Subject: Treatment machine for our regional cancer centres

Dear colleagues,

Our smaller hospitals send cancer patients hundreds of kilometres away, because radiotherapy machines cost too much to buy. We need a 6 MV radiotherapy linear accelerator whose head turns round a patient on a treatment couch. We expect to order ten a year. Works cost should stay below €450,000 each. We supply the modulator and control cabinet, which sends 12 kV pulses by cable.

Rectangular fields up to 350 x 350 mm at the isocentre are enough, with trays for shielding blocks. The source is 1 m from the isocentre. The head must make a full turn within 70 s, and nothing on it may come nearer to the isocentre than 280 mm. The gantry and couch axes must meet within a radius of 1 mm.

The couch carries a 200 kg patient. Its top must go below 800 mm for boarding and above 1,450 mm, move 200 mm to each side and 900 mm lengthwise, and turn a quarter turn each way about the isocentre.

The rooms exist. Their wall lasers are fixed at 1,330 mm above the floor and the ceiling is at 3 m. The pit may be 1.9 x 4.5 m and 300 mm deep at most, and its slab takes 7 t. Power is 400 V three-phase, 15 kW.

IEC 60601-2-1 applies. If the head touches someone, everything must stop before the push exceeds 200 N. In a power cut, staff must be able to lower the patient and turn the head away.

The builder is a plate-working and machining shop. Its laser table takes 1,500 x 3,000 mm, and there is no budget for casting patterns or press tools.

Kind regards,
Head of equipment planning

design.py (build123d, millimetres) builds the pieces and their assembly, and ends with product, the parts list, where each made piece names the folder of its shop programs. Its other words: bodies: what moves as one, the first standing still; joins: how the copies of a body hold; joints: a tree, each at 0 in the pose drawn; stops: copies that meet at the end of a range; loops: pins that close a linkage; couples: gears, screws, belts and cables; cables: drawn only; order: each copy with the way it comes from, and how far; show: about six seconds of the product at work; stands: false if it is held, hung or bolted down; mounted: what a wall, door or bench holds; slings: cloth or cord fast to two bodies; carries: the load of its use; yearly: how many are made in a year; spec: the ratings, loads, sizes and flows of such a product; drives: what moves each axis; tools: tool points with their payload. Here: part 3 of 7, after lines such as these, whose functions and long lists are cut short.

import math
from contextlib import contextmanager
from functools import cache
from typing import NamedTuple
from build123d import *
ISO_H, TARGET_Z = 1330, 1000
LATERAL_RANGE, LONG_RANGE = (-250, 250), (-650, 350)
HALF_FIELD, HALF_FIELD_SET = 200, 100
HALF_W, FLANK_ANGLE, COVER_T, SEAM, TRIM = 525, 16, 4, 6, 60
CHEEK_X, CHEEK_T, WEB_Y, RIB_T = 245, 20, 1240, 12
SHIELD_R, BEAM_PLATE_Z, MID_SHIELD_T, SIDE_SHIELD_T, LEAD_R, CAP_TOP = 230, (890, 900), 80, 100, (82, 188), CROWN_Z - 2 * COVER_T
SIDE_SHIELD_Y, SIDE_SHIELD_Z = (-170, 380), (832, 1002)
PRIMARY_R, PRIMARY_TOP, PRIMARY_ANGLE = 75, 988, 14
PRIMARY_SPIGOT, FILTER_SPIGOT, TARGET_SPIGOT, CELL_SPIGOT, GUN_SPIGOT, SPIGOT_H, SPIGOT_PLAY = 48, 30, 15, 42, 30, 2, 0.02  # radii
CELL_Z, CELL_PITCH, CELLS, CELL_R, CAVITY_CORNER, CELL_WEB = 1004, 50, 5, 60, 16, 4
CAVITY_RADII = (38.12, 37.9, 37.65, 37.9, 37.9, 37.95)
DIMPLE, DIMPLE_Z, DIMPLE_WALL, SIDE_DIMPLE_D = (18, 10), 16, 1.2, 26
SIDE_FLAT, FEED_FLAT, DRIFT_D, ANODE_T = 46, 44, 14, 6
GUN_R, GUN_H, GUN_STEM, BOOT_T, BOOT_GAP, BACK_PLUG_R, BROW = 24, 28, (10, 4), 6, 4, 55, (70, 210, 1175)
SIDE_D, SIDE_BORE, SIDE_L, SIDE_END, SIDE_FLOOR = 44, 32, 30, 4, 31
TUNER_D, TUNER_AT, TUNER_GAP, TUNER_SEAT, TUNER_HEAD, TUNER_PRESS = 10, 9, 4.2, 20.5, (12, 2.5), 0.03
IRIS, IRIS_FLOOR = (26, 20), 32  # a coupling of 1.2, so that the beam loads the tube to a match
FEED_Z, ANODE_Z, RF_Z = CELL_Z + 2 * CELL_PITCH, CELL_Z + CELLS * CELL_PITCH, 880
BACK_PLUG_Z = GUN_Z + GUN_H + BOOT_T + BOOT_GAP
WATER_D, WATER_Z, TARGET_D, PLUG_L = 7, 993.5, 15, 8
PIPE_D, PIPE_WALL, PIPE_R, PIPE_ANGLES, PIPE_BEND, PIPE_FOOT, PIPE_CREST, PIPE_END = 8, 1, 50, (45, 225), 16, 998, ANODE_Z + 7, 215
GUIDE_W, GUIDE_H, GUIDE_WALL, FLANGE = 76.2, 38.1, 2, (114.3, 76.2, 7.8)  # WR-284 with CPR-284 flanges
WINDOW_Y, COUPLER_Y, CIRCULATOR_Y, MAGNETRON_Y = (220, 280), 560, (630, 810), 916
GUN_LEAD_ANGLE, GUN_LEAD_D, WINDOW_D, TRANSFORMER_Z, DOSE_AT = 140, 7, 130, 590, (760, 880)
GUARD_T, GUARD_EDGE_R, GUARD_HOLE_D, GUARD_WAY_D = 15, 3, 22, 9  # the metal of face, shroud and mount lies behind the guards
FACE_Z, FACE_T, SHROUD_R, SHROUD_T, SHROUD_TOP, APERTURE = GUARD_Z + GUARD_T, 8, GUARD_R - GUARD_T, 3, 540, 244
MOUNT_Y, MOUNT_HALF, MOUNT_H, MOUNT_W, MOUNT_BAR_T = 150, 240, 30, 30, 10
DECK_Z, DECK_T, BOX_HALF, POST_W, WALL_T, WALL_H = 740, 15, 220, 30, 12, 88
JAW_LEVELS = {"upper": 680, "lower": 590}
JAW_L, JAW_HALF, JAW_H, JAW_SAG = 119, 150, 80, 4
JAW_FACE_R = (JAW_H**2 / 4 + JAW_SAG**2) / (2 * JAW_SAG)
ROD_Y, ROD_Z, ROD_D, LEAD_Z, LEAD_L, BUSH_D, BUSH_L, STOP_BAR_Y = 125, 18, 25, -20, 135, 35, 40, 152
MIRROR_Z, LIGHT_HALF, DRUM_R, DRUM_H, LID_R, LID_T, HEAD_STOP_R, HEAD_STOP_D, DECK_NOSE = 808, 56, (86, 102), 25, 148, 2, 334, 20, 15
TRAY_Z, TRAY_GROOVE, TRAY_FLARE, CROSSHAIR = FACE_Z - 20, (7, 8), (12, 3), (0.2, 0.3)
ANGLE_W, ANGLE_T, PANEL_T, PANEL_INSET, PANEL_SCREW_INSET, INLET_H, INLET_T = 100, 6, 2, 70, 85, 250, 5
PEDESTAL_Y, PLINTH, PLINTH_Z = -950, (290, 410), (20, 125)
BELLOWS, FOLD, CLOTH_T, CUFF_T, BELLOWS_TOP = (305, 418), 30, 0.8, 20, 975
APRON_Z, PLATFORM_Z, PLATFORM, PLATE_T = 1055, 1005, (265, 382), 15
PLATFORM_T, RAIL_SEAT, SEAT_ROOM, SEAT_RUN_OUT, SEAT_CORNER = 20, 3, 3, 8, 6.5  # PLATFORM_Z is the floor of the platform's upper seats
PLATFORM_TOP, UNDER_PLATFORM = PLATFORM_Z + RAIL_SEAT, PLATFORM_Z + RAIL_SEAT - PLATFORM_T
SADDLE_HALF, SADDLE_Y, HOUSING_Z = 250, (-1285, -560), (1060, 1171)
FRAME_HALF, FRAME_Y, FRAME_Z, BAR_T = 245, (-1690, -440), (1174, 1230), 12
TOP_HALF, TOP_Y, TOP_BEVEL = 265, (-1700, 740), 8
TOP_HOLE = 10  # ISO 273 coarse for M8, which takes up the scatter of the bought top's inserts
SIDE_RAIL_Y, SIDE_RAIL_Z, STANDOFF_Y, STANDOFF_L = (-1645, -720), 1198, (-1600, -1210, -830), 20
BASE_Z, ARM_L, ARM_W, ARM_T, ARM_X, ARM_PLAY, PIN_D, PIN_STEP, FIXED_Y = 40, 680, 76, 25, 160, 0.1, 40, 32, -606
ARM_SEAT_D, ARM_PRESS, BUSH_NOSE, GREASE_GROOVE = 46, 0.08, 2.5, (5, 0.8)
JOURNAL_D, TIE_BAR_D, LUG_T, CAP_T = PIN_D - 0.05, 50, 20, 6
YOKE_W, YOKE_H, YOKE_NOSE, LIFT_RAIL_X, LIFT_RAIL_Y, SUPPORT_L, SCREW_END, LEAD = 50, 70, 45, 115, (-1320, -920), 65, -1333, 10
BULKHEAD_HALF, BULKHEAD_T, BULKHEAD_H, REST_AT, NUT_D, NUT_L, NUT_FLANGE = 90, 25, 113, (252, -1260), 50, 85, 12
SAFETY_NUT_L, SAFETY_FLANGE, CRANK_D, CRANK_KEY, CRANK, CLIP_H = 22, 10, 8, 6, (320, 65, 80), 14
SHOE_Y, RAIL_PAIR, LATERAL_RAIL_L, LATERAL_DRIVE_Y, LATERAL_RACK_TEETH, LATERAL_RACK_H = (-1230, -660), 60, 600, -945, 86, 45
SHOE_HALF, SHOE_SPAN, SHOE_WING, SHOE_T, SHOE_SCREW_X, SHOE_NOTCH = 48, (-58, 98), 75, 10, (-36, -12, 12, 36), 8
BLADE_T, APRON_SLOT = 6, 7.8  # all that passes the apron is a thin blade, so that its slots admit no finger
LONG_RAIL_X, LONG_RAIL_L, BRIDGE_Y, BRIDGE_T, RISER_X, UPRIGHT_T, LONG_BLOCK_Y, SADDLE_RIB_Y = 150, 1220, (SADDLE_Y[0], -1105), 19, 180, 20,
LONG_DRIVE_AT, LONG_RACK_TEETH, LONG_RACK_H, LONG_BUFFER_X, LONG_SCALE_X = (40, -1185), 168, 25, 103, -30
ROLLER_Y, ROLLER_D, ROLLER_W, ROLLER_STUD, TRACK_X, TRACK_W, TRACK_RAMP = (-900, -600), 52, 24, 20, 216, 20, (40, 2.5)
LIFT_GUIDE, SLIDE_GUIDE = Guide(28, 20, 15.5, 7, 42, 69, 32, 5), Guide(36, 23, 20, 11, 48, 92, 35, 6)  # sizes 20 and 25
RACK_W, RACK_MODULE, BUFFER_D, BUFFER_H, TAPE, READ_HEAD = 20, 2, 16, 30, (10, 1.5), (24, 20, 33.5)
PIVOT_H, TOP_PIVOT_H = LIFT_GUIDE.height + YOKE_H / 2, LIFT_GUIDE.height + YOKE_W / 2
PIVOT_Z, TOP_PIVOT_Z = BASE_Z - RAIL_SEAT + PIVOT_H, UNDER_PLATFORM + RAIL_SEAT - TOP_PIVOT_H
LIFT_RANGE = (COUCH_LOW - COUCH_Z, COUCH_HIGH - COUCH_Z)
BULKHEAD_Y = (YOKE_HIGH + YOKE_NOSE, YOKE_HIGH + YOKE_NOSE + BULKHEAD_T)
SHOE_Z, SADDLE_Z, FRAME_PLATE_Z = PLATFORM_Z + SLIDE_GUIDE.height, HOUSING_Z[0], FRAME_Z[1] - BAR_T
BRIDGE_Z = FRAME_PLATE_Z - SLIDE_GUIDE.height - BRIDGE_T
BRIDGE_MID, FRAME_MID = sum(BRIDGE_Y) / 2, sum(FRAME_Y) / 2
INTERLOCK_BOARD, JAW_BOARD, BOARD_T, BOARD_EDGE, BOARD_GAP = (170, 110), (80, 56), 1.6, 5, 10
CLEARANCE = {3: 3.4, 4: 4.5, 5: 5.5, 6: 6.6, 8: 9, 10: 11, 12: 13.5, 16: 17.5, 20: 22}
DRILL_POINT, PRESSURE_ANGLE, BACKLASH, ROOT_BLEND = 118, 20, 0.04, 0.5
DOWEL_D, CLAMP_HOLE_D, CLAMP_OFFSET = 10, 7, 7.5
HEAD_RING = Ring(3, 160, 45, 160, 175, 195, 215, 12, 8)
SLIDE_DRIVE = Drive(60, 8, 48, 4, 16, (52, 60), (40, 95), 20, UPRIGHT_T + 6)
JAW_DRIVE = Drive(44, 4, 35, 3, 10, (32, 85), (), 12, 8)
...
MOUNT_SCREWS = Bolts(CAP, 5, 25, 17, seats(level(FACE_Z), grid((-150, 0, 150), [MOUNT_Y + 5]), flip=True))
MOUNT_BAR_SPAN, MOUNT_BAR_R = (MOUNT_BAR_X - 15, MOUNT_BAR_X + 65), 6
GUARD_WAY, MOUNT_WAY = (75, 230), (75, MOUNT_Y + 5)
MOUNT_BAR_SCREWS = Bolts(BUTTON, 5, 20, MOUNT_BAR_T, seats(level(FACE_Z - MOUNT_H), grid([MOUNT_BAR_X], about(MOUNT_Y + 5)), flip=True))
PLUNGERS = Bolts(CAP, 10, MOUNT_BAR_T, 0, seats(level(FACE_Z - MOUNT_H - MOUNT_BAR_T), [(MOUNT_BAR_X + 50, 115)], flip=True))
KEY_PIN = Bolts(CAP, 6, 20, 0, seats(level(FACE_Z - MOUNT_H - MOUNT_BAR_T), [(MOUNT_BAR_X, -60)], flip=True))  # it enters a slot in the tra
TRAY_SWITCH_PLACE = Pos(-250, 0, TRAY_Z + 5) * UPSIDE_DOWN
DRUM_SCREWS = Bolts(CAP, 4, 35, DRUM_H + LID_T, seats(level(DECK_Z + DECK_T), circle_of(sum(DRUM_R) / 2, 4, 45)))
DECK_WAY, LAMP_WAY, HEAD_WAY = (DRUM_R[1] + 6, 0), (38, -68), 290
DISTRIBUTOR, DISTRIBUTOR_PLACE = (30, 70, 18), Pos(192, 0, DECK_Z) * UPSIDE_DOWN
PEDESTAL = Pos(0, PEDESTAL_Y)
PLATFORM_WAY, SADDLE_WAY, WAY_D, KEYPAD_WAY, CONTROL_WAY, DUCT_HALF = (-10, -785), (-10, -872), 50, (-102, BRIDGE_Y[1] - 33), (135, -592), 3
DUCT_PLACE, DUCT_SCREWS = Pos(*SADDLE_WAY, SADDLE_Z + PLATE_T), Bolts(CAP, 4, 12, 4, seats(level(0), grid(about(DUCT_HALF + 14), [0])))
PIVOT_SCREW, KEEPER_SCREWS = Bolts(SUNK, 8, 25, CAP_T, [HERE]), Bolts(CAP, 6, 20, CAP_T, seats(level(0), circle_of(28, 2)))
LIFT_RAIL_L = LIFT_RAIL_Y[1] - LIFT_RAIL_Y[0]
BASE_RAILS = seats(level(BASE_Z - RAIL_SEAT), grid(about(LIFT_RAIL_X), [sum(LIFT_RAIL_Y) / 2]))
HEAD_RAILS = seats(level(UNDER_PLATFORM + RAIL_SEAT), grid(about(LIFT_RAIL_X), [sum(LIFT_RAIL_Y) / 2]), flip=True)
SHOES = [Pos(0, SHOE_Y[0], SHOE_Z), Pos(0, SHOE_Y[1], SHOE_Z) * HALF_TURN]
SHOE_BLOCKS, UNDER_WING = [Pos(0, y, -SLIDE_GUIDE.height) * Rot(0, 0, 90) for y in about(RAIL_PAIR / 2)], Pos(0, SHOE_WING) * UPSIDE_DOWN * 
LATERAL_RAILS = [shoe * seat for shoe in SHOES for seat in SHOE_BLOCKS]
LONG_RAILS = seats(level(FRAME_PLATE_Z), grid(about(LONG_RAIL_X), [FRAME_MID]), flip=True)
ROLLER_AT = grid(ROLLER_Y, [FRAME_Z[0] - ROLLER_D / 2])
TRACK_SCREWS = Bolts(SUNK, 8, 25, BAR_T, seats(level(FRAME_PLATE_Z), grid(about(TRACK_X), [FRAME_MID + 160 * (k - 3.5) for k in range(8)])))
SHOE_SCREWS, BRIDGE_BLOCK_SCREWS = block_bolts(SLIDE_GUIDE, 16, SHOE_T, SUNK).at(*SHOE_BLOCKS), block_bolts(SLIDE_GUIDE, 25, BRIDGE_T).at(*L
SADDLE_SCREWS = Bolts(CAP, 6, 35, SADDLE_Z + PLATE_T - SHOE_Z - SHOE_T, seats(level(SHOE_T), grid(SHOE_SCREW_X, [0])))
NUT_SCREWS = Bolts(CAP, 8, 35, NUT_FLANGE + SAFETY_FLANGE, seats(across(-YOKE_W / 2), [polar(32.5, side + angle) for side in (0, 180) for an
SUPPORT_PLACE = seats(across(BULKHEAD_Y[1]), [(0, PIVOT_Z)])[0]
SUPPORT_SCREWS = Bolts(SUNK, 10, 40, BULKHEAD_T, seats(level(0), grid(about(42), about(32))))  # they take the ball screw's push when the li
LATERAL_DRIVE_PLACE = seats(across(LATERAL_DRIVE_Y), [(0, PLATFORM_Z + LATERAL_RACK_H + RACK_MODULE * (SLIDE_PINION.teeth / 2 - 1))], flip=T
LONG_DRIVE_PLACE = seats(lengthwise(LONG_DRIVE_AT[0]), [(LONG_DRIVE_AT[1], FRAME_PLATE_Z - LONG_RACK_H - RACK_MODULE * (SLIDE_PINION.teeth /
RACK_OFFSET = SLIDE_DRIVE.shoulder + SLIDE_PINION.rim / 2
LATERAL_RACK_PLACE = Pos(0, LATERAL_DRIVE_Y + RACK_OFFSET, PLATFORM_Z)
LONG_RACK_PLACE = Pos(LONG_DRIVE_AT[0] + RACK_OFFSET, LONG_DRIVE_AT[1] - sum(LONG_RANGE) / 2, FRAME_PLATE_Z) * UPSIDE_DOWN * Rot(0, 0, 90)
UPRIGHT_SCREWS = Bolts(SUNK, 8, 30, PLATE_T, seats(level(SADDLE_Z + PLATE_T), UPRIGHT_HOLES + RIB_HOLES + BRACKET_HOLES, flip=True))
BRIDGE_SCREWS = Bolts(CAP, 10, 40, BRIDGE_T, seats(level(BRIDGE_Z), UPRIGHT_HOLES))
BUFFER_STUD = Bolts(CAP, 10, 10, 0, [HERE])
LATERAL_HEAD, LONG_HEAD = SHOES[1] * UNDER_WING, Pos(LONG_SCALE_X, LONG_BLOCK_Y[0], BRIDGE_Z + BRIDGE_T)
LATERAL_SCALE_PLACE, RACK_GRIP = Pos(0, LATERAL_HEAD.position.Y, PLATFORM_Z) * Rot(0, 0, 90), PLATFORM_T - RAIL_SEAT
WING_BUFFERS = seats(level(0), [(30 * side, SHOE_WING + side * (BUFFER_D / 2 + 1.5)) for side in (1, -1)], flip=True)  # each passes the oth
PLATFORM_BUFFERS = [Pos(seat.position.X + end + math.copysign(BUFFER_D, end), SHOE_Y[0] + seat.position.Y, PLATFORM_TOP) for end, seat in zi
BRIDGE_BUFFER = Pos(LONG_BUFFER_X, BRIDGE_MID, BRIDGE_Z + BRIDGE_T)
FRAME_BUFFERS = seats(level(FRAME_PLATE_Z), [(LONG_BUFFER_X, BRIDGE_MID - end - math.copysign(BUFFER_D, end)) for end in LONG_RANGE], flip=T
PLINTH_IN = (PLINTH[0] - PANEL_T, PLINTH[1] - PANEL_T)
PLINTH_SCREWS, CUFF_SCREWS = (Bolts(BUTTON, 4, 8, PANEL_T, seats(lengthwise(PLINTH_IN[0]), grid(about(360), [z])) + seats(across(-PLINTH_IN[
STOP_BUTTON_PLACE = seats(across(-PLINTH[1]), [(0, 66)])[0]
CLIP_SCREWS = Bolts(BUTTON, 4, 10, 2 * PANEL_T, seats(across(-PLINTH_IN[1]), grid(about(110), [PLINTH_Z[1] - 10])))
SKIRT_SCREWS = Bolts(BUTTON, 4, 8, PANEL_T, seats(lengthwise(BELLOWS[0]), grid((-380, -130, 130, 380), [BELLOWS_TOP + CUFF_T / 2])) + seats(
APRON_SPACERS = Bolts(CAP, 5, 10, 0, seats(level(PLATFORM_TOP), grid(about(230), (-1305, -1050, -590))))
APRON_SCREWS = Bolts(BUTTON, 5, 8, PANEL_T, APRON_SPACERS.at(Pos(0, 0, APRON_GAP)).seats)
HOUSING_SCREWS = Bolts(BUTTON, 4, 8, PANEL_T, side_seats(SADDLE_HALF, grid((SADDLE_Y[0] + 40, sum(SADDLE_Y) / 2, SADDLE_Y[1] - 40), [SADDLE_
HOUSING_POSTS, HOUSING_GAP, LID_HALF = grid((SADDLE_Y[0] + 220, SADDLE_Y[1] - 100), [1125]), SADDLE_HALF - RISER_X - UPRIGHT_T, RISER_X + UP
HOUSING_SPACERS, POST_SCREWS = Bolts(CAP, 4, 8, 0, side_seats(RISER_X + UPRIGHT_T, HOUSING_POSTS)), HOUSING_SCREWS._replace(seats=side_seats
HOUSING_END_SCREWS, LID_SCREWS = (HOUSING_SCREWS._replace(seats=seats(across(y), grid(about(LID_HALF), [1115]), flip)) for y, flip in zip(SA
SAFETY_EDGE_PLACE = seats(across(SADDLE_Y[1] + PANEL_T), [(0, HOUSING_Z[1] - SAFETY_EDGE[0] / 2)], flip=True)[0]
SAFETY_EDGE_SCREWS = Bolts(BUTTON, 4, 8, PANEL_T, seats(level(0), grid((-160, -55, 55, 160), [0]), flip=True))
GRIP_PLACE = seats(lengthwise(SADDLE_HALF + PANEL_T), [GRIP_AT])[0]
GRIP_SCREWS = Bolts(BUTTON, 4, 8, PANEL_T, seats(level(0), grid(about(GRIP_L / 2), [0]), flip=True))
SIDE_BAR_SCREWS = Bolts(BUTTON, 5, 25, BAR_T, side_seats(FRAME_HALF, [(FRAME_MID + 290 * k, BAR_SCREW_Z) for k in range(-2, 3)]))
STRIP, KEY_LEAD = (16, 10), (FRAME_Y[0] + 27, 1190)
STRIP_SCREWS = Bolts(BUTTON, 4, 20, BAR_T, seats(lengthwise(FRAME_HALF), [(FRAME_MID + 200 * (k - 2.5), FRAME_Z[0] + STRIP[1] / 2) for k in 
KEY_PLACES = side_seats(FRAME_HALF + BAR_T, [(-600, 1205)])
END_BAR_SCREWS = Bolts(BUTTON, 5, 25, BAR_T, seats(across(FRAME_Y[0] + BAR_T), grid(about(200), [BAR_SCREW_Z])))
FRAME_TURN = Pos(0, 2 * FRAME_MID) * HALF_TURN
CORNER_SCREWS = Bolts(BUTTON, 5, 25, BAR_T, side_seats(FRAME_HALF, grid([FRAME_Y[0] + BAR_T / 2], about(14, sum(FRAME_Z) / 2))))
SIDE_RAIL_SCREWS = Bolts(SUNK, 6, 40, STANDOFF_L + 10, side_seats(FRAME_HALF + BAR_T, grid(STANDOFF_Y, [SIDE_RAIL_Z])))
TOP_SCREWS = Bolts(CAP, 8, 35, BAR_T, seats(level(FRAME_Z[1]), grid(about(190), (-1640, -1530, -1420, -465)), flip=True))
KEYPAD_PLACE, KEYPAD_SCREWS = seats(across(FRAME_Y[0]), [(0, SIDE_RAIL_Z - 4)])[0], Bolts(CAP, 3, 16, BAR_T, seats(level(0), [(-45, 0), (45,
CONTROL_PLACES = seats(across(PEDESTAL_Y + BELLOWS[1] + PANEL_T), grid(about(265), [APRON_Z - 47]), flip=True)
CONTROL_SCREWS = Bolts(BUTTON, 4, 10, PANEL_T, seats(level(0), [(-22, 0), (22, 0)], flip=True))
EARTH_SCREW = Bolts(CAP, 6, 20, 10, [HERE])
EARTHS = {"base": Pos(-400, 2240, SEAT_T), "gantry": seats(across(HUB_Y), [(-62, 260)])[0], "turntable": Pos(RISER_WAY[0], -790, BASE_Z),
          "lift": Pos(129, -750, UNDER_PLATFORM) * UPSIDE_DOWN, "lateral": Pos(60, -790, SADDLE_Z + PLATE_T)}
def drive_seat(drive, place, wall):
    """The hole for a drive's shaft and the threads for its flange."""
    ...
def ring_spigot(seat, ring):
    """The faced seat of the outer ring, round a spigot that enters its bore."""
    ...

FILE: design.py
def shield_ways():
    """Waveguide, water pipes and the gun's lead leave along the joint of the two castings, which is out of line with the target."""
    plate(across(SHIELD_R), oblong(about(GUIDE_W / 2 + 2), about(GUIDE_H / 2 + 2, FEED_Z), 2), SHIELD_R, Mode.SUBTRACT)
    for angle in (*PIPE_ANGLES, GUN_LEAD_ANGLE):
        plate(Plane(Rot(0, 0, angle)).offset(FEED_Z - 6), oblong((0, SHIELD_R), about(6)), 12, Mode.SUBTRACT)
    clear_for(UPPER_SHIELD_BOLTS, CAP_TOP - SHIELD_TOP)


@cache
def make_upper_shield():
    with BuildPart() as piece:
        turned(oblong(LEAD_R, (SHIELD_TOP, FEED_Z)))
        shield_ways()
    return piece.part


def back_plug_profile():
    """Its bulge keys it into the lead that is cast round it."""
    r = BACK_PLUG_R
    return [(0, BACK_PLUG_Z), (r, BACK_PLUG_Z), (r + 8, (BACK_PLUG_Z + CAP_TOP) / 2), (r, CAP_TOP), (0, CAP_TOP)]


@cache
def make_shield_cap():  # bolted and earthed, it also guards the gun; its brow covers the waveguide's way out
    with BuildPart() as piece:
        (inner, outer), anode, gun = LEAD_R, ANODE_Z + ANODE_T + BOOT_GAP, GUN_R + BOOT_T + BOOT_GAP
        crown = [(outer, 1240), (130, 1306), (95, 1323), *back_plug_profile()[3:0:-1]]
        turned([(inner, FEED_Z), (outer, FEED_Z), *crown, (gun, BACK_PLUG_Z), (gun, anode), (inner, anode)])
        plate(level(FEED_Z), oblong(about(BROW[0]), (outer - 30, BROW[1]), 10), BROW[2] - FEED_Z)
        for angle in (*PIPE_ANGLES, GUN_LEAD_ANGLE):
            start, top = (PIPE_R - PIPE_D if angle in PIPE_ANGLES else 0), PIPE_CREST + PIPE_BEND + PIPE_D / 2 + BOOT_GAP
            pocket = [(start, FEED_Z), (PIPE_R + 3.5 * PIPE_BEND, FEED_Z), (PIPE_R + 2.4 * PIPE_BEND, top, PIPE_BEND), (start, top)]
            plate(Plane(Rot(0, 0, angle) * across(6).location), pocket, 12, Mode.SUBTRACT)
        shield_ways()
    return piece.part


@cache
def make_back_plug():  # straight behind the target, where the tube's copper doesn't shield, it stands for 55 mm of lead
    with BuildPart() as piece:
        turned(back_plug_profile())
    return piece.part


@cache
def make_side_shield():
    with BuildPart() as piece:
        plate(lengthwise(CHEEK_OUT), oblong(SIDE_SHIELD_Y, SIDE_SHIELD_Z, 20), SIDE_SHIELD_T)
        clear_for(SIDE_SHIELD_BOLTS)
    return piece.part


def primary_profile():
    """Its spigot centres it in the beam plate, and its two recesses centre the target and the flattening cone."""
    cone = lambda z: (1 + (TARGET_Z - z) * math.tan(math.radians(PRIMARY_ANGLE)), z)
    (low, seat), top, spigot = BEAM_PLATE_Z, PRIMARY_TOP, PRIMARY_SPIGOT - SPIGOT_PLAY
    return [(FILTER_SPIGOT, low), (spigot - 1, low), (spigot, low + 1), (spigot, seat), (PRIMARY_R, seat), (PRIMARY_R, top), (TARGET_SPIGOT + 0.5, top), (TARGET_SPIGOT, top - 0.5),
            (TARGET_SPIGOT, top - SPIGOT_H - 0.5), cone(top - SPIGOT_H - 0.5), cone(low + 6), (FILTER_SPIGOT, low + 6)]


def filter_profile():
    seat, spigot = BEAM_PLATE_Z[0], FILTER_SPIGOT - SPIGOT_PLAY
    return [(0, seat - 4), (45, seat - 4), (45, seat), (spigot, seat), (spigot, seat + 3), (1, seat + 24), (0, seat + 24)]


def spigot_up(z):
    """The corners of the spigot on which the next piece of the tube sits, from outside in."""
    r = CELL_SPIGOT - SPIGOT_PLAY
    return [(r, z), (r, z + SPIGOT_H - 0.5), (r - 0.5, z + SPIGOT_H)]


def recess_down(z):
    """The corners of the recess that takes it, from inside out."""
    return [(CELL_SPIGOT, z + SPIGOT_H), (CELL_SPIGOT, z + 0.5), (CELL_SPIGOT + 0.5, z)]


def target_profile():
    """The target lies on solid copper, with the water right behind it."""
    r, low = TARGET_SPIGOT - SPIGOT_PLAY, PRIMARY_TOP - SPIGOT_H
    return [(0, low), (r - 0.5, low), (r, low + 0.5), (r, PRIMARY_TOP), (PRIMARY_R, PRIMARY_TOP), (PRIMARY_R, CELL_Z), *spigot_up(CELL_Z), (0, CELL_Z + SPIGOT_H)]


def cell_profile(k):
    """The kth cell from the target: half a cavity on each side of a web."""
    end, web, r, (lower, upper) = CELL_PITCH / 2, CELL_WEB / 2, DRIFT_D / 2, CAVITY_RADII[k : k + 2]
    return [(lower, SPIGOT_H - end), *recess_down(-end), (CELL_R, -end), (CELL_R, end), *spigot_up(end), (upper, end + SPIGOT_H),
            (upper, web, CAVITY_CORNER), (r + 0.5, web), (r, web - 0.5), (r, -web), (lower, -web, CAVITY_CORNER)]


def drift_profile():
    """Its collar lies on the web, and sets the gaps between the noses."""
    r, web = DRIFT_D / 2 - SPIGOT_PLAY, CELL_WEB / 2
    return [(2.75, -9), (r - 2, -9), (r, -5), (r, web), (r + 1.5, web), (r + 1.5, web + 1.5), (r - 2, 9), (2.75, 9)]


def side_cavity_profile():
    """Its end is thinned to a diaphragm, which is pressed in to tune it after brazing."""
    inner, outer, roof, dimple = SIDE_BORE / 2, SIDE_D / 2 - SPIGOT_PLAY, SIDE_L - SIDE_END, SIDE_DIMPLE_D / 2
    return [(inner, 0), (outer - 0.5, 0), (outer, 0.5), (outer, SIDE_L), (dimple, SIDE_L), (dimple, roof + DIMPLE_WALL), (0, roof + DIMPLE_WALL), (0, roof), (inner, roof)]


def post_profile():
    r, tip, head, top = (TUNER_D + TUNER_PRESS) / 2, TUNER_GAP / 2, TUNER_HEAD[0] / 2, TUNER_SEAT + TUNER_HEAD[1]
    return [(0, tip), (r - 0.3, tip), (r, tip + 0.3), (r, TUNER_SEAT), (head, TUNER_SEAT), (head, top), (0, top)]


def anode_profile():
    seat = ANODE_T - 1
    return [(0, SPIGOT_H), *recess_down(0), (CELL_R, 0), (CELL_R, ANODE_T), (GUN_SPIGOT, ANODE_T), (GUN_SPIGOT, seat), (0, seat)]


def pipe_holes(zs):
    for angle in PIPE_ANGLES:
        bore(PIPE_D + 0.1, zs, at=polar(PIPE_R, angle))


@cache
def make_primary_collimator():
    with BuildPart() as piece:
        turned(primary_profile())
        for screws in (PRIMARY_SCREWS, TARGET_SCREWS, FILTER_SCREWS):
            tap_for(screws)
    return piece.part


@cache
def make_flattening_cone():
    with BuildPart() as piece:
        turned(filter_profile())
        clear_for(FILTER_SCREWS)
    return piece.part


@cache
def make_target_block():
    with BuildPart() as piece:
        turned(target_profile())
        bore(TARGET_D, (TARGET_Z - 1, CELL_Z + SPIGOT_H))
        bore(WATER_D + 0.1, about(PRIMARY_R + 1), Plane(PIPE_PLACES[0] * Plane.YZ.location), (0, WATER_Z))
        pipe_holes((WATER_Z, CELL_Z))
        clear_for(TARGET_SCREWS)
    return piece.part


def dimple_ways(feed=0):
    """The sides of a cell that are free of side cavity, pipes and waveguide."""
    return [Vector(-1, 0, 0), Vector(0, -(feed or 1), 0)]


def dimples(k):
    """The outline and the floor's radius of the tuning pocket of each half cavity."""
    return [(oblong(about(DIMPLE[0] / 2), about(DIMPLE[1] / 2, z), 4.5), r + DIMPLE_WALL) for z, r in zip(about(DIMPLE_Z), CAVITY_RADII[k:])]


def tube_cell(k, feed=0):
    """The side cavity's bore cuts into the main cavities on both sides of the web, and leaves two thin-edged coupling slots.

    The clamped stack is measured, and each bore skimmed to within 2 MHz below tune; after brazing, the pockets' thin floors are pressed in for the rest.
    A cell with the waveguide's flat has half of the iris at its upper (feed = 1) or lower (-1) end.
    """
    turned(cell_profile(k))
    block((SIDE_FLAT, CELL_R), about(CELL_R), about(CELL_PITCH), Mode.SUBTRACT)
    bore(SIDE_D, (SIDE_FLAT - SPIGOT_H, SIDE_FLAT), Plane.YZ)
    bore(SIDE_BORE, (SIDE_FLOOR, SIDE_FLAT), Plane.YZ)
    pipe_holes(about(CELL_PITCH))
    for way in dimple_ways(feed):
        for outline, floor in dimples(k):
            plate(Plane(way * floor, (-way.Y, way.X, 0), way), outline, CELL_R, Mode.SUBTRACT)
    if feed:
        block(about(CELL_R), sorted((feed * FEED_FLAT, feed * CELL_R)), about(CELL_PITCH), Mode.SUBTRACT)
        plate(across(max(feed * CELL_R, feed * IRIS_FLOOR)), oblong(about(IRIS[0] / 2), about(IRIS[1] / 2, feed * CELL_PITCH / 2), 5), CELL_R - IRIS_FLOOR, Mode.SUBTRACT)


@cache
def make_target_cell():
    with BuildPart() as piece:
        tube_cell(0)
    return piece.part


@cache
def make_feed_cell():
    with BuildPart() as piece:
        tube_cell(1, feed=1)
    return piece.part


@cache
def make_upper_feed_cell():
    with BuildPart() as piece:
        tube_cell(2, feed=-1)
    return piece.part


@cache
def make_tube_cell():
    with BuildPart() as piece:
        tube_cell(3)
    return piece.part


@cache
def make_anode_cell():  # its upper half cavity bunches the gun's electrons
    with BuildPart() as piece:
        tube_cell(4)
    return piece.part


@cache
def make_cooling_pipe():  # brazed through every cell, which it also clocks; the water runs down one and up the other, so all cells are equally warm
    with BuildPart() as piece:
        down, knee = PIPE_R + 2 * PIPE_BEND, FEED_Z + PIPE_BEND
        with BuildLine(Plane.XZ) as path:
            Line((PIPE_R, PIPE_FOOT), (PIPE_R, PIPE_CREST))
            ThreePointArc((PIPE_R, PIPE_CREST), (PIPE_R + PIPE_BEND, PIPE_CREST + PIPE_BEND), (down, PIPE_CREST))
            Line((down, PIPE_CREST), (down, knee))
            TangentArc((down, knee), (down + PIPE_BEND, FEED_Z), tangent=(0, -1))
            Line((down + PIPE_BEND, FEED_Z), (PIPE_END, FEED_Z))
        with BuildSketch(Plane((PIPE_R, 0, PIPE_FOOT))):
            Circle(PIPE_D / 2)
            Circle(PIPE_D / 2 - PIPE_WALL, mode=Mode.SUBTRACT)
        sweep(path=path.line)
    return piece.part


@cache
def make_water_plug():
    with BuildPart() as piece:
        rod(WATER_D, (-PLUG_L, 0))
    return piece.part


@cache
def make_drift_tube():
    with BuildPart() as piece:
        turned(drift_profile())
    return piece.part


@cache
def make_side_cavity():
    with BuildPart() as piece:
        turned(side_cavity_profile())
        bore(TUNER_D, about(SIDE_D), Plane.XZ, (0, TUNER_AT))
        for span in ((TUNER_SEAT, SIDE_D), (-SIDE_D, -TUNER_SEAT)):
            bore(TUNER_HEAD[0] + 0.5, span, Plane.XZ, (0, TUNER_AT))
    return piece.part


@cache
def make_tuning_post():  # two face each other along the beam's direction; pressed in to their heads, they keep their gap through the furnace
    with BuildPart() as piece:
        turned(post_profile())
    return piece.part


@cache
def make_anode_plate():
    with BuildPart() as piece:
        turned(anode_profile())
        bore(5.5, (0, ANODE_T))
        pipe_holes((0, ANODE_T))
    return piece.part


def guide_section(inset=0):
    return oblong(about(GUIDE_W / 2 - inset), about(GUIDE_H / 2 - inset))


def guide_run(length):
    plate(level(0), guide_section(), length)
    plate(level(0), guide_section(GUIDE_WALL), length, Mode.SUBTRACT)


@cache
def make_waveguide():
    with BuildPart() as piece:
        guide_run(WINDOW_Y[0] - FEED_FLAT)
    return piece.part


@cache
def make_magnetron_guide():
    with BuildPart() as piece:
        guide_run(MAGNETRON_Y - CIRCULATOR_Y[1])
    return piece.part


@cache
def make_guide_collar():  # the socket of the guide's vacuum-tight joint with the tube
    with BuildPart() as piece:
        plate(across(FEED_FLAT + 6), guide_section(-9), 6)
        plate(across(FEED_FLAT + 6), guide_section(-0.05), 6, Mode.SUBTRACT)
    return piece.part


@cache
def make_guide_flange():
    with BuildPart() as piece:
        plate(level(0), oblong(about(FLANGE[0] / 2), about(FLANGE[1] / 2), 8), FLANGE[2])
        plate(level(0), guide_section(-0.05), FLANGE[2], Mode.SUBTRACT)
        clear_for(FLANGE_SCREWS)
    return piece.part


# ================================================================ collimator
def jaw_travel(pair, field=HALF_FIELD):
    """How far a jaw stands from the beam's axis for half a field at the isocentre."""
    slope = field / TARGET_Z
    return slope * (TARGET_Z - JAW_LEVELS[pair]) + JAW_FACE_R * (math.hypot(1, slope) - 1)


@cache
def make_collimator_deck():  # its nose meets the head's two stops
    with BuildPart() as piece:
        zs, half, tip = (DECK_Z, DECK_Z + DECK_T), BOX_HALF + WALL_T, -HEAD_STOP_R - 6
        plate(level(DECK_Z), both_sides([(DECK_NOSE, tip, 3), (DECK_NOSE, -half, 20), (half, -half, 20), (half, half, 20)]), DECK_T)
        plate(level(DECK_Z), oblong(*[about(LIGHT_HALF - 2)] * 2, 3), DECK_T, Mode.SUBTRACT)
        bore(28, zs, at=DECK_WAY)
        bore(11, zs, at=LAMP_WAY)
        ring_spigot(HEAD_SEAT, HEAD_RING)
        for point in circle_of(HEAD_RING.race_r - CLAMP_OFFSET, 4, 45):  # they hold the deck to the machine's table while its seat is faced
            bore(CLAMP_HOLE_D, zs, at=point)
        clear_for(outer_bolts(HEAD_RING, DECK_T).at(HEAD_SEAT))
        clear_for(DECK_SCREWS)
        for screws in (LAMP_SCREWS, DRUM_SCREWS, foot_bolts(DISTRIBUTOR, 4).at(DISTRIBUTOR_PLACE)):
            tap_for(screws, DECK_T)
    return piece.part


@cache
def make_cable_drum():  # the flat cable's spiral winds between it and the bearing's bore
    with BuildPart() as piece:
        turned(oblong(DRUM_R, (DECK_Z + DECK_T, DECK_Z + DECK_T + DRUM_H)))
        clear_for(DRUM_SCREWS)
    return piece.part


@cache
def make_drum_lid():
    with BuildPart() as piece:
        low = DECK_Z + DECK_T + DRUM_H
        turned(oblong((DRUM_R[0], LID_R), (low, low + LID_T)))
        clear_for(DRUM_SCREWS)
    return piece.part


@cache
def make_collimator_post():
    with BuildPart() as piece:
        block(about(POST_W / 2, POST_AT), about(POST_W / 2, POST_AT), (FACE_Z + FACE_T, DECK_Z))
        tap_for(DECK_SCREWS)
        tap_for(FACE_SCREWS)
        tap_for(WALL_SCREWS.at(*CASSETTES.values()), POST_W)
    return piece.part


@cache
def make_jaw_wall():
    with BuildPart() as piece:
        plate(lengthwise(BOX_HALF), oblong(about(BOX_HALF), about(WALL_H / 2), 3), WALL_T)
        drive_seat(JAW_DRIVE, JAW_DRIVE_PLACE, WALL_T)
        for screws in (WALL_SCREWS, ROD_SCREWS, STOP_BAR_SCREWS.at(HERE, HALF_TURN)):
            clear_for(screws)
        tap_for(board_spacers(JAW_BOARD).at(JAW_BOARD_PLACE), WALL_T)
    return piece.part


@cache
def make_jaw_rod():
    with BuildPart() as piece:
        rod(ROD_D, about(BOX_HALF), Plane.YZ)
        tap_for(ROD_SCREWS._replace(seats=side_seats(BOX_HALF, [(0, 0)])))
    return piece.part


@cache
def make_jaw():  # its 80 mm of tungsten alloy pass under 0.5%, and its convex face stays tangent to the beam's edge
    with BuildPart() as piece:
        with BuildSketch(Plane.XZ):
            with BuildLine():
                ThreePointArc((JAW_SAG, JAW_H / 2), (0, 0), (JAW_SAG, -JAW_H / 2))
                Polyline((JAW_SAG, -JAW_H / 2), (JAW_L, -JAW_H / 2), (JAW_L, JAW_H / 2), (JAW_SAG, JAW_H / 2))
            make_face()
        extrude(amount=JAW_HALF, both=True)
        for y in about(ROD_Y):
            bore(BUSH_D, (0, JAW_L), Plane.YZ, (y, ROD_Z))
        bore(18, (0, JAW_L), Plane.YZ, (ROD_Y, LEAD_Z))
        tap_for(JAW_STOP)
        tap_for(JAW_NUT_SCREWS.at(JAW_NUT_PLACE))
    return piece.part


def jaw_nut_profile():
    return [(5, -16), (8.4, -16), (8.9, -15), (8.9, 0), (18, 0), (18, JAW_NUT_SCREWS.grip), (5, JAW_NUT_SCREWS.grip)]


def stop_bar(pair):
    """The heads of the jaws' stop screws run in its two slots."""
    plane = across(STOP_BAR_Y + WALL_T)
    plate(plane, oblong(about(BOX_HALF), about(20)), WALL_T)
    for side in (-1, 1):
        plate(plane, oblong(about(jaw_travel(pair) / 2 + 5, side * (JAW_L + jaw_travel(pair)) / 2), about(7), 2), WALL_T, Mode.SUBTRACT)
    tap_for(STOP_BAR_SCREWS)


@cache
def make_jaw_nut():  # it centres itself on the spindle before its screws are tightened
    with BuildPart() as piece:
        turned(jaw_nut_profile())
        clear_for(JAW_NUT_SCREWS)
    return piece.part


@cache
def make_upper_stop_bar():
    with BuildPart() as piece:
        stop_bar("upper")
    return piece.part


@cache
def make_lower_stop_bar():
    with BuildPart() as piece:
        stop_bar("lower")
    return piece.part


@cache
def make_collimator_face():
    with BuildPart() as piece:
        rod(2 * SHROUD_R, (FACE_Z, FACE_Z + FACE_T))
        plate(level(FACE_Z), oblong(about(APERTURE / 2), about(APERTURE / 2), 6), FACE_T, Mode.SUBTRACT)
        clear_for(FACE_SCREWS)
        tap_for(CROSSHAIR_SCREWS, FACE_T)
        bore(12, (FACE_Z, FACE_Z + FACE_T), at=(TRAY_SWITCH_PLACE.position.X, 0))
        for way in (GUARD_WAY, MOUNT_WAY):
            bore(GUARD_WAY_D, (FACE_Z, FACE_Z + FACE_T), at=way)
        tap_for(MOUNT_SCREWS.at(HERE, HALF_TURN), FACE_T)
    return piece.part


@cache
def make_collimator_shroud():
    with BuildPart() as piece:
        turned(oblong((SHROUD_R - SHROUD_T, SHROUD_R), (FACE_Z + FACE_T, SHROUD_TOP)))
    return piece.part


@cache
def make_crosshair_window():
    with BuildPart() as piece:
        plate(level(FACE_Z + FACE_T), oblong(about(APERTURE / 2 + 24), about(APERTURE / 2 + 12), 6), 2)
        clear_for(CROSSHAIR_SCREWS)
        line, top = (about(APERTURE / 2), about(CROSSHAIR[0] / 2)), FACE_Z + FACE_T + CROSSHAIR_SCREWS.grip
        for xs, ys in (line, line[::-1]):  # the engraved cross is centred within the play of the screws
            block(xs, ys, (top - CROSSHAIR[1], top), Mode.SUBTRACT)
    return piece.part


@cache
def make_accessory_rail():  # a tray slides in its groove, whose mouths are flared
    with BuildPart() as piece:
        block(about(MOUNT_HALF), about(MOUNT_W / 2, MOUNT_Y), (FACE_Z - MOUNT_H, FACE_Z))
        (high, deep), (lead, flare) = TRAY_GROOVE, TRAY_FLARE
        rows = ((-MOUNT_HALF, flare), (lead - MOUNT_HALF, 0), (MOUNT_HALF - lead, 0), (MOUNT_HALF, flare))
        loft([lengthwise(x) * rounded(oblong(about(deep + more, MOUNT_Y - MOUNT_W / 2), about(high / 2 + more, TRAY_Z))) for x, more in rows], ruled=True, mode=Mode.SUBTRACT)
        clear_for(MOUNT_SCREWS, MOUNT_H - MOUNT_SCREWS.grip)
        bore(GUARD_WAY_D, (FACE_Z - MOUNT_H, FACE_Z), at=MOUNT_WAY)
        tap_for(MOUNT_BAR_SCREWS.at(HERE, HALF_TURN))
    return piece.part


@cache
def make_accessory_bar():
    with BuildPart() as piece:
        plate(level(FACE_Z - MOUNT_H - MOUNT_BAR_T), oblong(MOUNT_BAR_SPAN, about(MOUNT_Y + MOUNT_W / 2), MOUNT_BAR_R), MOUNT_BAR_T)
        clear_for(MOUNT_BAR_SCREWS)
        tap_for(PLUNGERS, MOUNT_BAR_T)
        tap_for(KEY_PIN, MOUNT_BAR_T)
    return piece.part


# ================================================================ couch
def seat_floors(width, length, places):
    """The floors of seats that are milled after welding; a rail is pushed against the shoulder on one side."""
    return [place * rounded(oblong((-width / 2, width / 2 + SEAT_ROOM), about(length / 2 + SEAT_RUN_OUT), SEAT_CORNER)) for place in places]


def lift_seats(places):
    return seat_floors(LIFT_GUIDE.rail_w, LIFT_RAIL_L, places)

def lateral_seats():
    """One set-up gives the four rails, the rack and the scale their common plane."""
    rows = ((SLIDE_GUIDE.rail_w, LATERAL_RAILS), (RACK_W + SEAT_ROOM, [LATERAL_RACK_PLACE * Rot(0, 0, 90)]), (READ_HEAD[0] + SEAT_ROOM, [LATERAL_SCALE_PLACE]))
    return [floor for width, places in rows for floor in seat_floors(width, 2 * PLATFORM[0], places)]


def mill_seats(floors, up):
    """The seats in one face of a plate."""
    extrude(floors, RAIL_SEAT, dir=(0, 0, up), mode=Mode.SUBTRACT)


@cache
def make_pedestal_plate():
    with BuildPart() as piece:
        plate(level(PLINTH_Z[0]), oblong(about(PLINTH_IN[0]), about(PLINTH_IN[1], PEDESTAL_Y), 5), BASE_Z - PLINTH_Z[0])
        bore(60, (PLINTH_Z[0], BASE_Z), at=RISER_WAY)
        mill_seats(lift_seats(BASE_RAILS), 1)
        clear_for(RISER_BOLTS)
        for screws in (rail_bolts(LIFT_GUIDE, LIFT_RAIL_L).at(*BASE_RAILS), EARTH_SCREW.at(EARTHS["turntable"])):
            tap_for(screws, BASE_Z - PLINTH_Z[0])
        tap_for(PLINTH_SCREWS.at(PEDESTAL, PEDESTAL * HALF_TURN))
    return piece.part


def fork_lug(height):
    plate(lengthwise(-LUG_T / 2), both_sides([(ARM_W / 2, -height), (ARM_W / 2, 35, 30)]), LUG_T)
    bore(PIN_D, about(LUG_T / 2), Plane.YZ)
    tap_for(KEEPER_SCREWS.at(lengthwise(LUG_T / 2).location), LUG_T)


@cache
def make_pivot_lug():
    with BuildPart() as piece:
        fork_lug(PIVOT_H - RAIL_SEAT)
    return piece.part


@cache
def make_platform_lug():
    with BuildPart() as piece:
        fork_lug(TOP_PIVOT_H - RAIL_SEAT)
    return piece.part


@cache
def make_pivot_pin():  # in double shear between two lugs
    with BuildPart() as piece:
        rod(JOURNAL_D, (-PIN_STEP - 2 * LUG_T, 0))
        tap_for(PIVOT_SCREW)
    return piece.part


@cache
def make_pin_keeper():
    with BuildPart() as piece:
        plate(level(0), oblong(about(ARM_W / 2), about(16), 6), CAP_T)
        clear_for(PIVOT_SCREW)
        clear_for(KEEPER_SCREWS)
    return piece.part


@cache
def make_pivot_cap():
    with BuildPart() as piece:
        rod(PIN_D + 14, (0, CAP_T))
        clear_for(PIVOT_SCREW)
    return piece.part


@cache
def make_thrust_bulkhead():  # it takes the screw's pull of 48 kN, and stops the yoke at full height
    with BuildPart() as piece:
        plate(across(BULKHEAD_Y[1]), both_sides([(BULKHEAD_HALF, BASE_Z), (BULKHEAD_HALF, BASE_Z + BULKHEAD_H, 10)]), BULKHEAD_T)
        bore(NUT_D + 4, (0, BULKHEAD_T), Plane(SUPPORT_PLACE))
        clear_for(SUPPORT_SCREWS.at(SUPPORT_PLACE))
    return piece.part


@cache
def make_thrust_rib():  # it ties the bulkhead to the fixed pivots
    with BuildPart() as piece:
        start, end = BULKHEAD_Y[1], FIXED_Y + 26
        plate(lengthwise(-RIB_T / 2), [(start, BASE_Z), (end, BASE_Z), (end, BASE_Z + 55, 20), (start, BASE_Z + BULKHEAD_H - 13)], RIB_T)
    return piece.part


@cache
def make_rest_post():  # the platform comes down on it
    with BuildPart() as piece:
        rod(25, (BASE_Z, UNDER_PLATFORM + LIFT_RANGE[0]))
    return piece.part


@cache
def make_scissor_arm():
    with BuildPart() as piece:
        with BuildSketch():
            SlotCenterToCenter(ARM_L, ARM_W)
            with GridLocations(ARM_L / 2, 0, 3, 1):
                Circle(ARM_SEAT_D / 2, mode=Mode.SUBTRACT)
        extrude(amount=ARM_T)
    return piece.part


def arm_bush_profile():
    """It stands out on both sides of the arm, so the plate's thickness doesn't set the end play. Its bore is wider by as much as pressing it in closes it."""
    low, top, inner, outer = -BUSH_NOSE, PIN_STEP - 2 * ARM_PLAY - BUSH_NOSE, (PIN_D + ARM_PRESS) / 2, (ARM_SEAT_D + ARM_PRESS) / 2
    return [(inner + 0.5, low), (outer - 0.5, low), (outer, low + 1), (outer, ARM_T), (27, ARM_T), (27, top), (inner + 0.5, top), (inner, top - 0.5), (inner, low + 0.5)]


def journal_profile(length):
    r = JOURNAL_D / 2
    return [(0, 0), (r, 0), (r, length - 1), (r - 1, length), (0, length)]


def journals(half, length):
    """A turned journal on each end of a bar along x."""
    for seat in side_seats(half, [(0, 0)]):
        revolve(seat * (Plane.XZ * rounded(journal_profile(length))), Axis.X)
    tap_for(PIVOT_SCREW.at(*side_seats(half + length, [(0, 0)])))


def yoke(half, pivot_h, nose=YOKE_W / 2):
    height, screws = 2 * (pivot_h - LIFT_GUIDE.height), yoke_bolts(pivot_h)
    block(about(half), (-YOKE_W / 2, nose), about(height / 2))
    journals(half, PIN_STEP)
    clear_for(screws, height - screws.grip)


@cache
def make_arm_bush():
    with BuildPart() as piece:
        turned(arm_bush_profile())
        bore(PIN_D + 2 * GREASE_GROOVE[1], about(GREASE_GROOVE[0] / 2, ARM_T / 2))
    return piece.part


@cache
def make_tie_bar():  # the lower crossing puts 36 kN on each journal: 29 MPa on the bushes, 185 MPa of bending
    with BuildPart() as piece:
        rod(TIE_BAR_D, about(ARM_X), Plane.YZ)
        journals(ARM_X, 2 * PIN_STEP)
    return piece.part


@cache
def make_drive_yoke():
    with BuildPart() as piece:
        yoke(ARM_X + PIN_STEP, PIVOT_H, YOKE_NOSE)
        bore(NUT_D, (-YOKE_NOSE, YOKE_W / 2), Plane.XZ)
        tap_for(NUT_SCREWS)
    return piece.part


@cache
def make_top_yoke():
    with BuildPart() as piece:
        yoke(ARM_X, TOP_PIVOT_H)
    return piece.part


@cache
def make_lift_platform():
    with BuildPart() as piece:
        zs = (UNDER_PLATFORM, PLATFORM_TOP)
        plate(level(UNDER_PLATFORM), oblong(about(PLATFORM[0]), about(PLATFORM[1], PEDESTAL_Y), 10), PLATFORM_T)
        bore(WAY_D, zs, at=PLATFORM_WAY)
        bore(22, zs, at=CONTROL_WAY)
        mill_seats(lateral_seats(), 1)
        mill_seats(lift_seats(HEAD_RAILS), -1)
        for screws in (rail_bolts(LIFT_GUIDE, LIFT_RAIL_L).at(*HEAD_RAILS), rail_bolts(SLIDE_GUIDE, LATERAL_RAIL_L).at(*LATERAL_RAILS), BUFFER_STUD.at(*PLATFORM_BUFFERS), APRON_SPACERS, EARTH_SCREW.at(EARTHS["lift"])):
            tap_for(screws, PLATFORM_T)
        clear_for(rack_bolts(LATERAL_RACK_TEETH, RACK_GRIP).at(LATERAL_RACK_PLACE))
    return piece.part


def bellows_frame(half, z):
    plate(level(z), oblong(about(half[0]), about(half[1]), 4), CUFF_T)
    plate(level(z), oblong(about(BELLOWS[0] - FOLD - 3), about(BELLOWS[1] - FOLD - 3), 3), CUFF_T, Mode.SUBTRACT)


@cache
def make_lower_bellows_frame():
    with BuildPart() as piece:
        bellows_frame(PLINTH_IN, PLINTH_Z[1] - CUFF_T)
        tap_for(CUFF_SCREWS.at(HERE, HALF_TURN))
        tap_for(CLIP_SCREWS.at(HALF_TURN))
    return piece.part


@cache
def make_upper_bellows_frame():
    with BuildPart() as piece:
        bellows_frame(BELLOWS, BELLOWS_TOP)
        tap_for(SKIRT_SCREWS)
    return piece.part


def plinth_sheet():
    (x, y), t = PLINTH, PANEL_T
    plate(level(PLINTH_Z[0]), [(t - x, -y), (x, -y, 2 * t), (x, y - t), (x - t, y - t), (x - t, t - y, t), (t - x, t - y)], PLINTH_Z[1] - PLINTH_Z[0])
    clear_for(PLINTH_SCREWS)
    clear_for(CUFF_SCREWS)


@cache
def make_plinth_half():
    with BuildPart() as piece:
        plinth_sheet()
        bore(22.3, (-PANEL_T, 0), Plane(STOP_BUTTON_PLACE))
    return piece.part


@cache
def make_far_plinth_half():  # the hand crank hangs on it, and reaches the lift's motor through its hole
    with BuildPart() as piece:
        plinth_sheet()
        clear_for(CLIP_SCREWS)
        bore(CRANK_D + 2, (-PANEL_T, 0), across(-PLINTH[1]), (0, PIVOT_Z))
    return piece.part


@cache
def make_apron():
    with BuildPart() as piece:
        tray(about(BELLOWS[0] + PANEL_T), about(BELLOWS[1] + PANEL_T, PEDESTAL_Y), (BELLOWS_TOP, APRON_Z))
        for y in (*SHOE_Y, LATERAL_RACK_PLACE.position.Y, SADDLE_WAY[1]):
            plate(level(APRON_Z - PANEL_T), oblong(about(LATERAL_RANGE[1] + SHOE_HALF + 2), about(APRON_SLOT / 2, y), 2), PANEL_T, Mode.SUBTRACT)
        for screws in (SKIRT_SCREWS.at(PEDESTAL), APRON_SCREWS, CONTROL_SCREWS.at(*CONTROL_PLACES)):
            clear_for(screws)
        holes(CONTROL_PLACES, oblong((0, 4.5), (-PANEL_T, 0)))
    return piece.part


def rack(teeth, height, grip):
    """A rack along x on z = 0, with a tooth in its middle."""
    pitch, slope, line = math.pi * RACK_MODULE, math.tan(math.radians(PRESSURE_ANGLE)), height - RACK_MODULE
    half_gap = pitch / 4 + BACKLASH * RACK_MODULE / 2
    gap = both_sides([(half_gap + rise * slope, line + rise) for rise in (RACK_MODULE, -1.25 * RACK_MODULE)])
    half, gaps = round(teeth * pitch / 2), [((teeth / 2 - k - 0.5) * pitch + x, z) for k in range(teeth) for x, z in gap]
    plate(across(RACK_W / 2), [(-half, 0), (half, 0), (half, height), *gaps, (-half, height)], RACK_W)
    tap_for(rack_bolts(teeth, grip))


@cache
def make_lateral_rack():
    with BuildPart() as piece:
        rack(LATERAL_RACK_TEETH, LATERAL_RACK_H, RACK_GRIP)
    return piece.part


@cache
def make_long_rack():
    with BuildPart() as piece:
        rack(LONG_RACK_TEETH, LONG_RACK_H, BAR_T)
    return piece.part


@cache
def make_saddle_shoe():  # it rides under the apron on two blocks; the four bear 2260 N m of roll, against 530 of a patient on the edge
    with BuildPart() as piece:
        rib = (SHOE_T, SADDLE_Z - SHOE_Z)
        block(about(SHOE_HALF), SHOE_SPAN, (0, SHOE_T))
        block(about(SHOE_HALF), about(BLADE_T / 2), rib)
        for x in SHOE_SCREW_X:
            block(about(SHOE_NOTCH / 2, x), about(BLADE_T), rib, Mode.SUBTRACT)
        clear_for(SHOE_SCREWS)
        for screws in (SADDLE_SCREWS, BUFFER_STUD.at(*WING_BUFFERS), foot_bolts(READ_HEAD, 3).at(UNDER_WING)):
            tap_for(screws, SHOE_T)
    return piece.part


@cache
def make_cable_duct():  # it keeps the saddle's flat cables off the edges of the apron's slot
    with BuildPart() as piece:
        top, low, wall = DUCT_SCREWS.grip, APRON_Z - 7 - DUCT_PLACE.position.Z, 0.9
        plate(level(0), oblong(about(DUCT_HALF + 22), about(14), 5), top)
        plate(level(low), oblong(about(DUCT_HALF), about(BLADE_T / 2), 2), -low)
        plate(level(low), oblong(about(DUCT_HALF - 2), about(BLADE_T / 2 - wall), 1), top - low, Mode.SUBTRACT)
        clear_for(DUCT_SCREWS)
    return piece.part


@cache
def make_saddle():
    with BuildPart() as piece:
        plate(level(SADDLE_Z), oblong(about(SADDLE_HALF), SADDLE_Y, 5), PLATE_T)
        plate(level(SADDLE_Z), oblong(about(58), about(8, LATERAL_DRIVE_Y + RACK_OFFSET), 5), PLATE_T, Mode.SUBTRACT)
        plate(level(SADDLE_Z), oblong(about(DUCT_HALF + 2, SADDLE_WAY[0]), about(8, SADDLE_WAY[1]), 5), PLATE_T, Mode.SUBTRACT)
        for screws in (EARTH_SCREW.at(EARTHS["lateral"]), DUCT_SCREWS.at(DUCT_PLACE)):
            tap_for(screws, PLATE_T)
        clear_for(SADDLE_SCREWS.at(*SHOES))
        clear_for(UPRIGHT_SCREWS)
        tap_for(HOUSING_SCREWS)
    return piece.part


@cache
def make_saddle_rib():  # it carries the uprights' load in to a shoe
    with BuildPart() as piece:
        block(about(RISER_X - 1), about(UPRIGHT_T / 2, SADDLE_RIB_Y[0]), (SADDLE_Z + PLATE_T, SADDLE_Z + PLATE_T + 50))
        tap_for(UPRIGHT_SCREWS)
    return piece.part


@cache
def make_long_bracket():
    with BuildPart() as piece:
        plate(lengthwise(LONG_DRIVE_AT[0]), oblong(about(38, LONG_DRIVE_AT[1]), (SADDLE_Z + PLATE_T, LONG_DRIVE_PLACE.position.Z + 33), 3), UPRIGHT_T)
        drive_seat(SLIDE_DRIVE, LONG_DRIVE_PLACE, UPRIGHT_T)
        tap_for(UPRIGHT_SCREWS)
    return piece.part


@cache
def make_lateral_bracket():
    with BuildPart() as piece:
        plate(across(LATERAL_DRIVE_Y + UPRIGHT_T), both_sides([(58, SADDLE_Z + PLATE_T), (58, LATERAL_DRIVE_PLACE.position.Z + 34, 10)]), UPRIGHT_T)
        drive_seat(SLIDE_DRIVE, LATERAL_DRIVE_PLACE, UPRIGHT_T)
        tap_for(UPRIGHT_SCREWS)
    return piece.part


@cache
def make_saddle_upright():  # its rollers bear the top as it runs out, on a base of 600 to the guide blocks
    with BuildPart() as piece:
        (start, end), low, under, riser = SADDLE_Y, SADDLE_Z + PLATE_T, HOUSING_Z[1] - PANEL_T, BRIDGE_Y[1] + 3
        plate(lengthwise(RISER_X), [(start, low), (end, low), (end, under, 10), (riser, under), (riser, BRIDGE_Z, 2), (start, BRIDGE_Z)], UPRIGHT_T)
        for point in ROLLER_AT:
            bore(ROLLER_STUD, (0, UPRIGHT_T), lengthwise(RISER_X), point)
        for screws in (UPRIGHT_SCREWS, BRIDGE_SCREWS, HOUSING_END_SCREWS, LID_SCREWS):
            tap_for(screws)
        tap_for(HOUSING_SPACERS, UPRIGHT_T)
    return piece.part


@cache
def make_saddle_bridge():  # with the top drawn back it alone bears 2300 N m of a patient who sits on the end; the long drive stands in its window
    with BuildPart() as piece:
        (x, y), pinion = LONG_DRIVE_AT, LONG_RACK_PLACE.position.X
        plate(level(BRIDGE_Z), oblong(about(RISER_X + UPRIGHT_T + 3), BRIDGE_Y, 5), BRIDGE_T)
        plate(level(BRIDGE_Z), oblong((x - 74, pinion), about(41, y), 5), BRIDGE_T, Mode.SUBTRACT)
        plate(level(BRIDGE_Z), oblong(about(11, pinion), about(58, y), 5), BRIDGE_T, Mode.SUBTRACT)
        clear_for(BRIDGE_SCREWS)
        clear_for(BRIDGE_BLOCK_SCREWS)
        bore(26, (BRIDGE_Z, BRIDGE_Z + BRIDGE_T), at=KEYPAD_WAY)
        tap_for(BUFFER_STUD.at(BRIDGE_BUFFER), BRIDGE_T)
        tap_for(foot_bolts(READ_HEAD, 3).at(LONG_HEAD))
    return piece.part


@cache
def make_saddle_housing():  # its lid and front wall slide out forward under the top frame, and lay the rollers' lock nuts bare
    with BuildPart() as piece:
        (low, top), t, front, rear = HOUSING_Z, PANEL_T, SADDLE_Y[1], BRIDGE_Y[1] + 3
        plate(lengthwise(-LID_HALF), [(front, low), (front + t, low), (front + t, top, 2 * t), (rear, top), (rear, top - t), (front, top - t, t)], 2 * LID_HALF)
        block(about(SADDLE_HALF + t), (front, front + t), (low, top - 3 * t))
        clear_for(LID_SCREWS)
        clear_for(SAFETY_EDGE_SCREWS.at(SAFETY_EDGE_PLACE))
        bore(9, (-t, 0), Plane(SAFETY_EDGE_PLACE))
    return piece.part


def housing_side(side):
    """It comes off sideways, so that the rollers' eccentrics are set against the track; its top is notched for bridge and rollers."""
    (low, top), t, x, inner, wheel = HOUSING_Z, PANEL_T, SADDLE_HALF, LID_HALF + 0.5, RISER_X + UPRIGHT_T + ROLLER_W + 3
    section = [(x, low), (x + t, low), (x + t, top, 2 * t), (inner, top), (inner, top - t), (x, top - t, t)]
    plate(across(SADDLE_Y[1] - 0.5), [(side * c[0], *c[1:]) for c in section][::side], SADDLE_Y[1] - SADDLE_Y[0] - 1)
    for half, ys in ((RISER_X + UPRIGHT_T + 5, (SADDLE_Y[0] - TRIM, BRIDGE_Y[1] + 3)), *((wheel, about(18, y)) for y in ROLLER_Y)):
        plate(level(top - t), oblong(about(half), ys, 2), t, Mode.SUBTRACT)
    clear_for(HOUSING_SCREWS)
    clear_for(POST_SCREWS)


@cache
def make_housing_side_right():
    with BuildPart() as piece:
        housing_side(1)
        clear_for(GRIP_SCREWS.at(GRIP_PLACE))
    return piece.part


@cache
def make_housing_side_left():
    with BuildPart() as piece:
        housing_side(-1)
    return piece.part


@cache
def make_housing_end():
    with BuildPart() as piece:
        plate(across(SADDLE_Y[0]), both_sides([(SADDLE_HALF + PANEL_T, HOUSING_Z[0]), (SADDLE_HALF + PANEL_T, HOUSING_Z[1], 2 * PANEL_T)]), PANEL_T)
        clear_for(HOUSING_END_SCREWS)
    return piece.part


@cache
def make_frame_plate():
    with BuildPart() as piece:
        block(about(FRAME_HALF), (FRAME_Y[0] + BAR_T, FRAME_Y[1] - BAR_T), (FRAME_PLATE_Z, FRAME_Z[1]))
        tap_for(rail_bolts(SLIDE_GUIDE, LONG_RAIL_L).at(*LONG_RAILS), BAR_T)
        tap_for(BUFFER_STUD.at(*FRAME_BUFFERS), BAR_T)
        tap_for(SIDE_BAR_SCREWS)
        tap_for(END_BAR_SCREWS.at(HERE, FRAME_TURN))
        clear_for(rack_bolts(LONG_RACK_TEETH, BAR_T).at(LONG_RACK_PLACE))
        holes(TOP_SCREWS.seats, oblong((0, TOP_HOLE / 2), (0, BAR_T)))
        clear_for(TRACK_SCREWS)
        for x in about(RISER_X + UPRIGHT_T / 2):  # a key reaches the bridge's screws through these, and the top frame lifts off whole
            bore(18, (FRAME_PLATE_Z, FRAME_Z[1]), at=(x, BRIDGE_MID))
    return piece.part


@cache
def make_frame_track():  # it stiffens the frame, and its ramp leads it onto the saddle's rollers
    with BuildPart() as piece:
        (start, end), low = about(LONG_RAIL_L / 2, FRAME_MID), FRAME_Z[0]
        plate(lengthwise(TRACK_X - TRACK_W / 2), [(start, low), (end - TRACK_RAMP[0], low), (end, low + TRACK_RAMP[1]), (end, FRAME_PLATE_Z), (start, FRAME_PLATE_Z)], TRACK_W)
        tap_for(TRACK_SCREWS)
        bore(9, about(TRACK_W), lengthwise(TRACK_X), KEY_LEAD)
    return piece.part


@cache
def make_frame_side():
    with BuildPart() as piece:
        block((FRAME_HALF, FRAME_HALF + BAR_T), FRAME_Y, FRAME_Z)
        clear_for(SIDE_BAR_SCREWS)
        clear_for(STRIP_SCREWS)
        bore(9, (-BAR_T, 0), Plane(KEY_PLACES[0]))
        clear_for(CORNER_SCREWS.at(HERE, FRAME_TURN))
        tap_for(SIDE_RAIL_SCREWS, BAR_T)
    return piece.part


@cache
def make_frame_strip():  # on the lower row of screws, it closes the channel between side and track to fingers
    with BuildPart() as piece:
        block((FRAME_HALF - STRIP[0], FRAME_HALF), about(LONG_RAIL_L / 2, FRAME_MID), (FRAME_Z[0], FRAME_Z[0] + STRIP[1]))
        tap_for(STRIP_SCREWS, STRIP[0])
    return piece.part


@cache
def make_frame_end():
    with BuildPart() as piece:
        block(about(FRAME_HALF), (FRAME_Y[0], FRAME_Y[0] + BAR_T), (FRAME_Z[0] + 3, FRAME_Z[1]))
        bore(9, (-BAR_T, 0), Plane(KEYPAD_PLACE))
        tap_for(CORNER_SCREWS)
        clear_for(END_BAR_SCREWS)
        clear_for(KEYPAD_SCREWS.at(KEYPAD_PLACE))
    return piece.part


@cache
def make_side_rail():  # ISO 19054 accessory rail, 25 x 10
    with BuildPart() as piece:
        block(about(5, FRAME_HALF + BAR_T + STANDOFF_L + 5), SIDE_RAIL_Y, about(12.5, SIDE_RAIL_Z))
        clear_for(SIDE_RAIL_SCREWS)
    return piece.part


@cache
def make_rail_standoff():
    with BuildPart() as piece:
        plate(level(0), oblong(about(24), about(18), 10), STANDOFF_L)
        bore(CLEARANCE[6], (0, STANDOFF_L))
    return piece.part


def top_outline():
    return oblong(about(TOP_HALF), TOP_Y, 15)
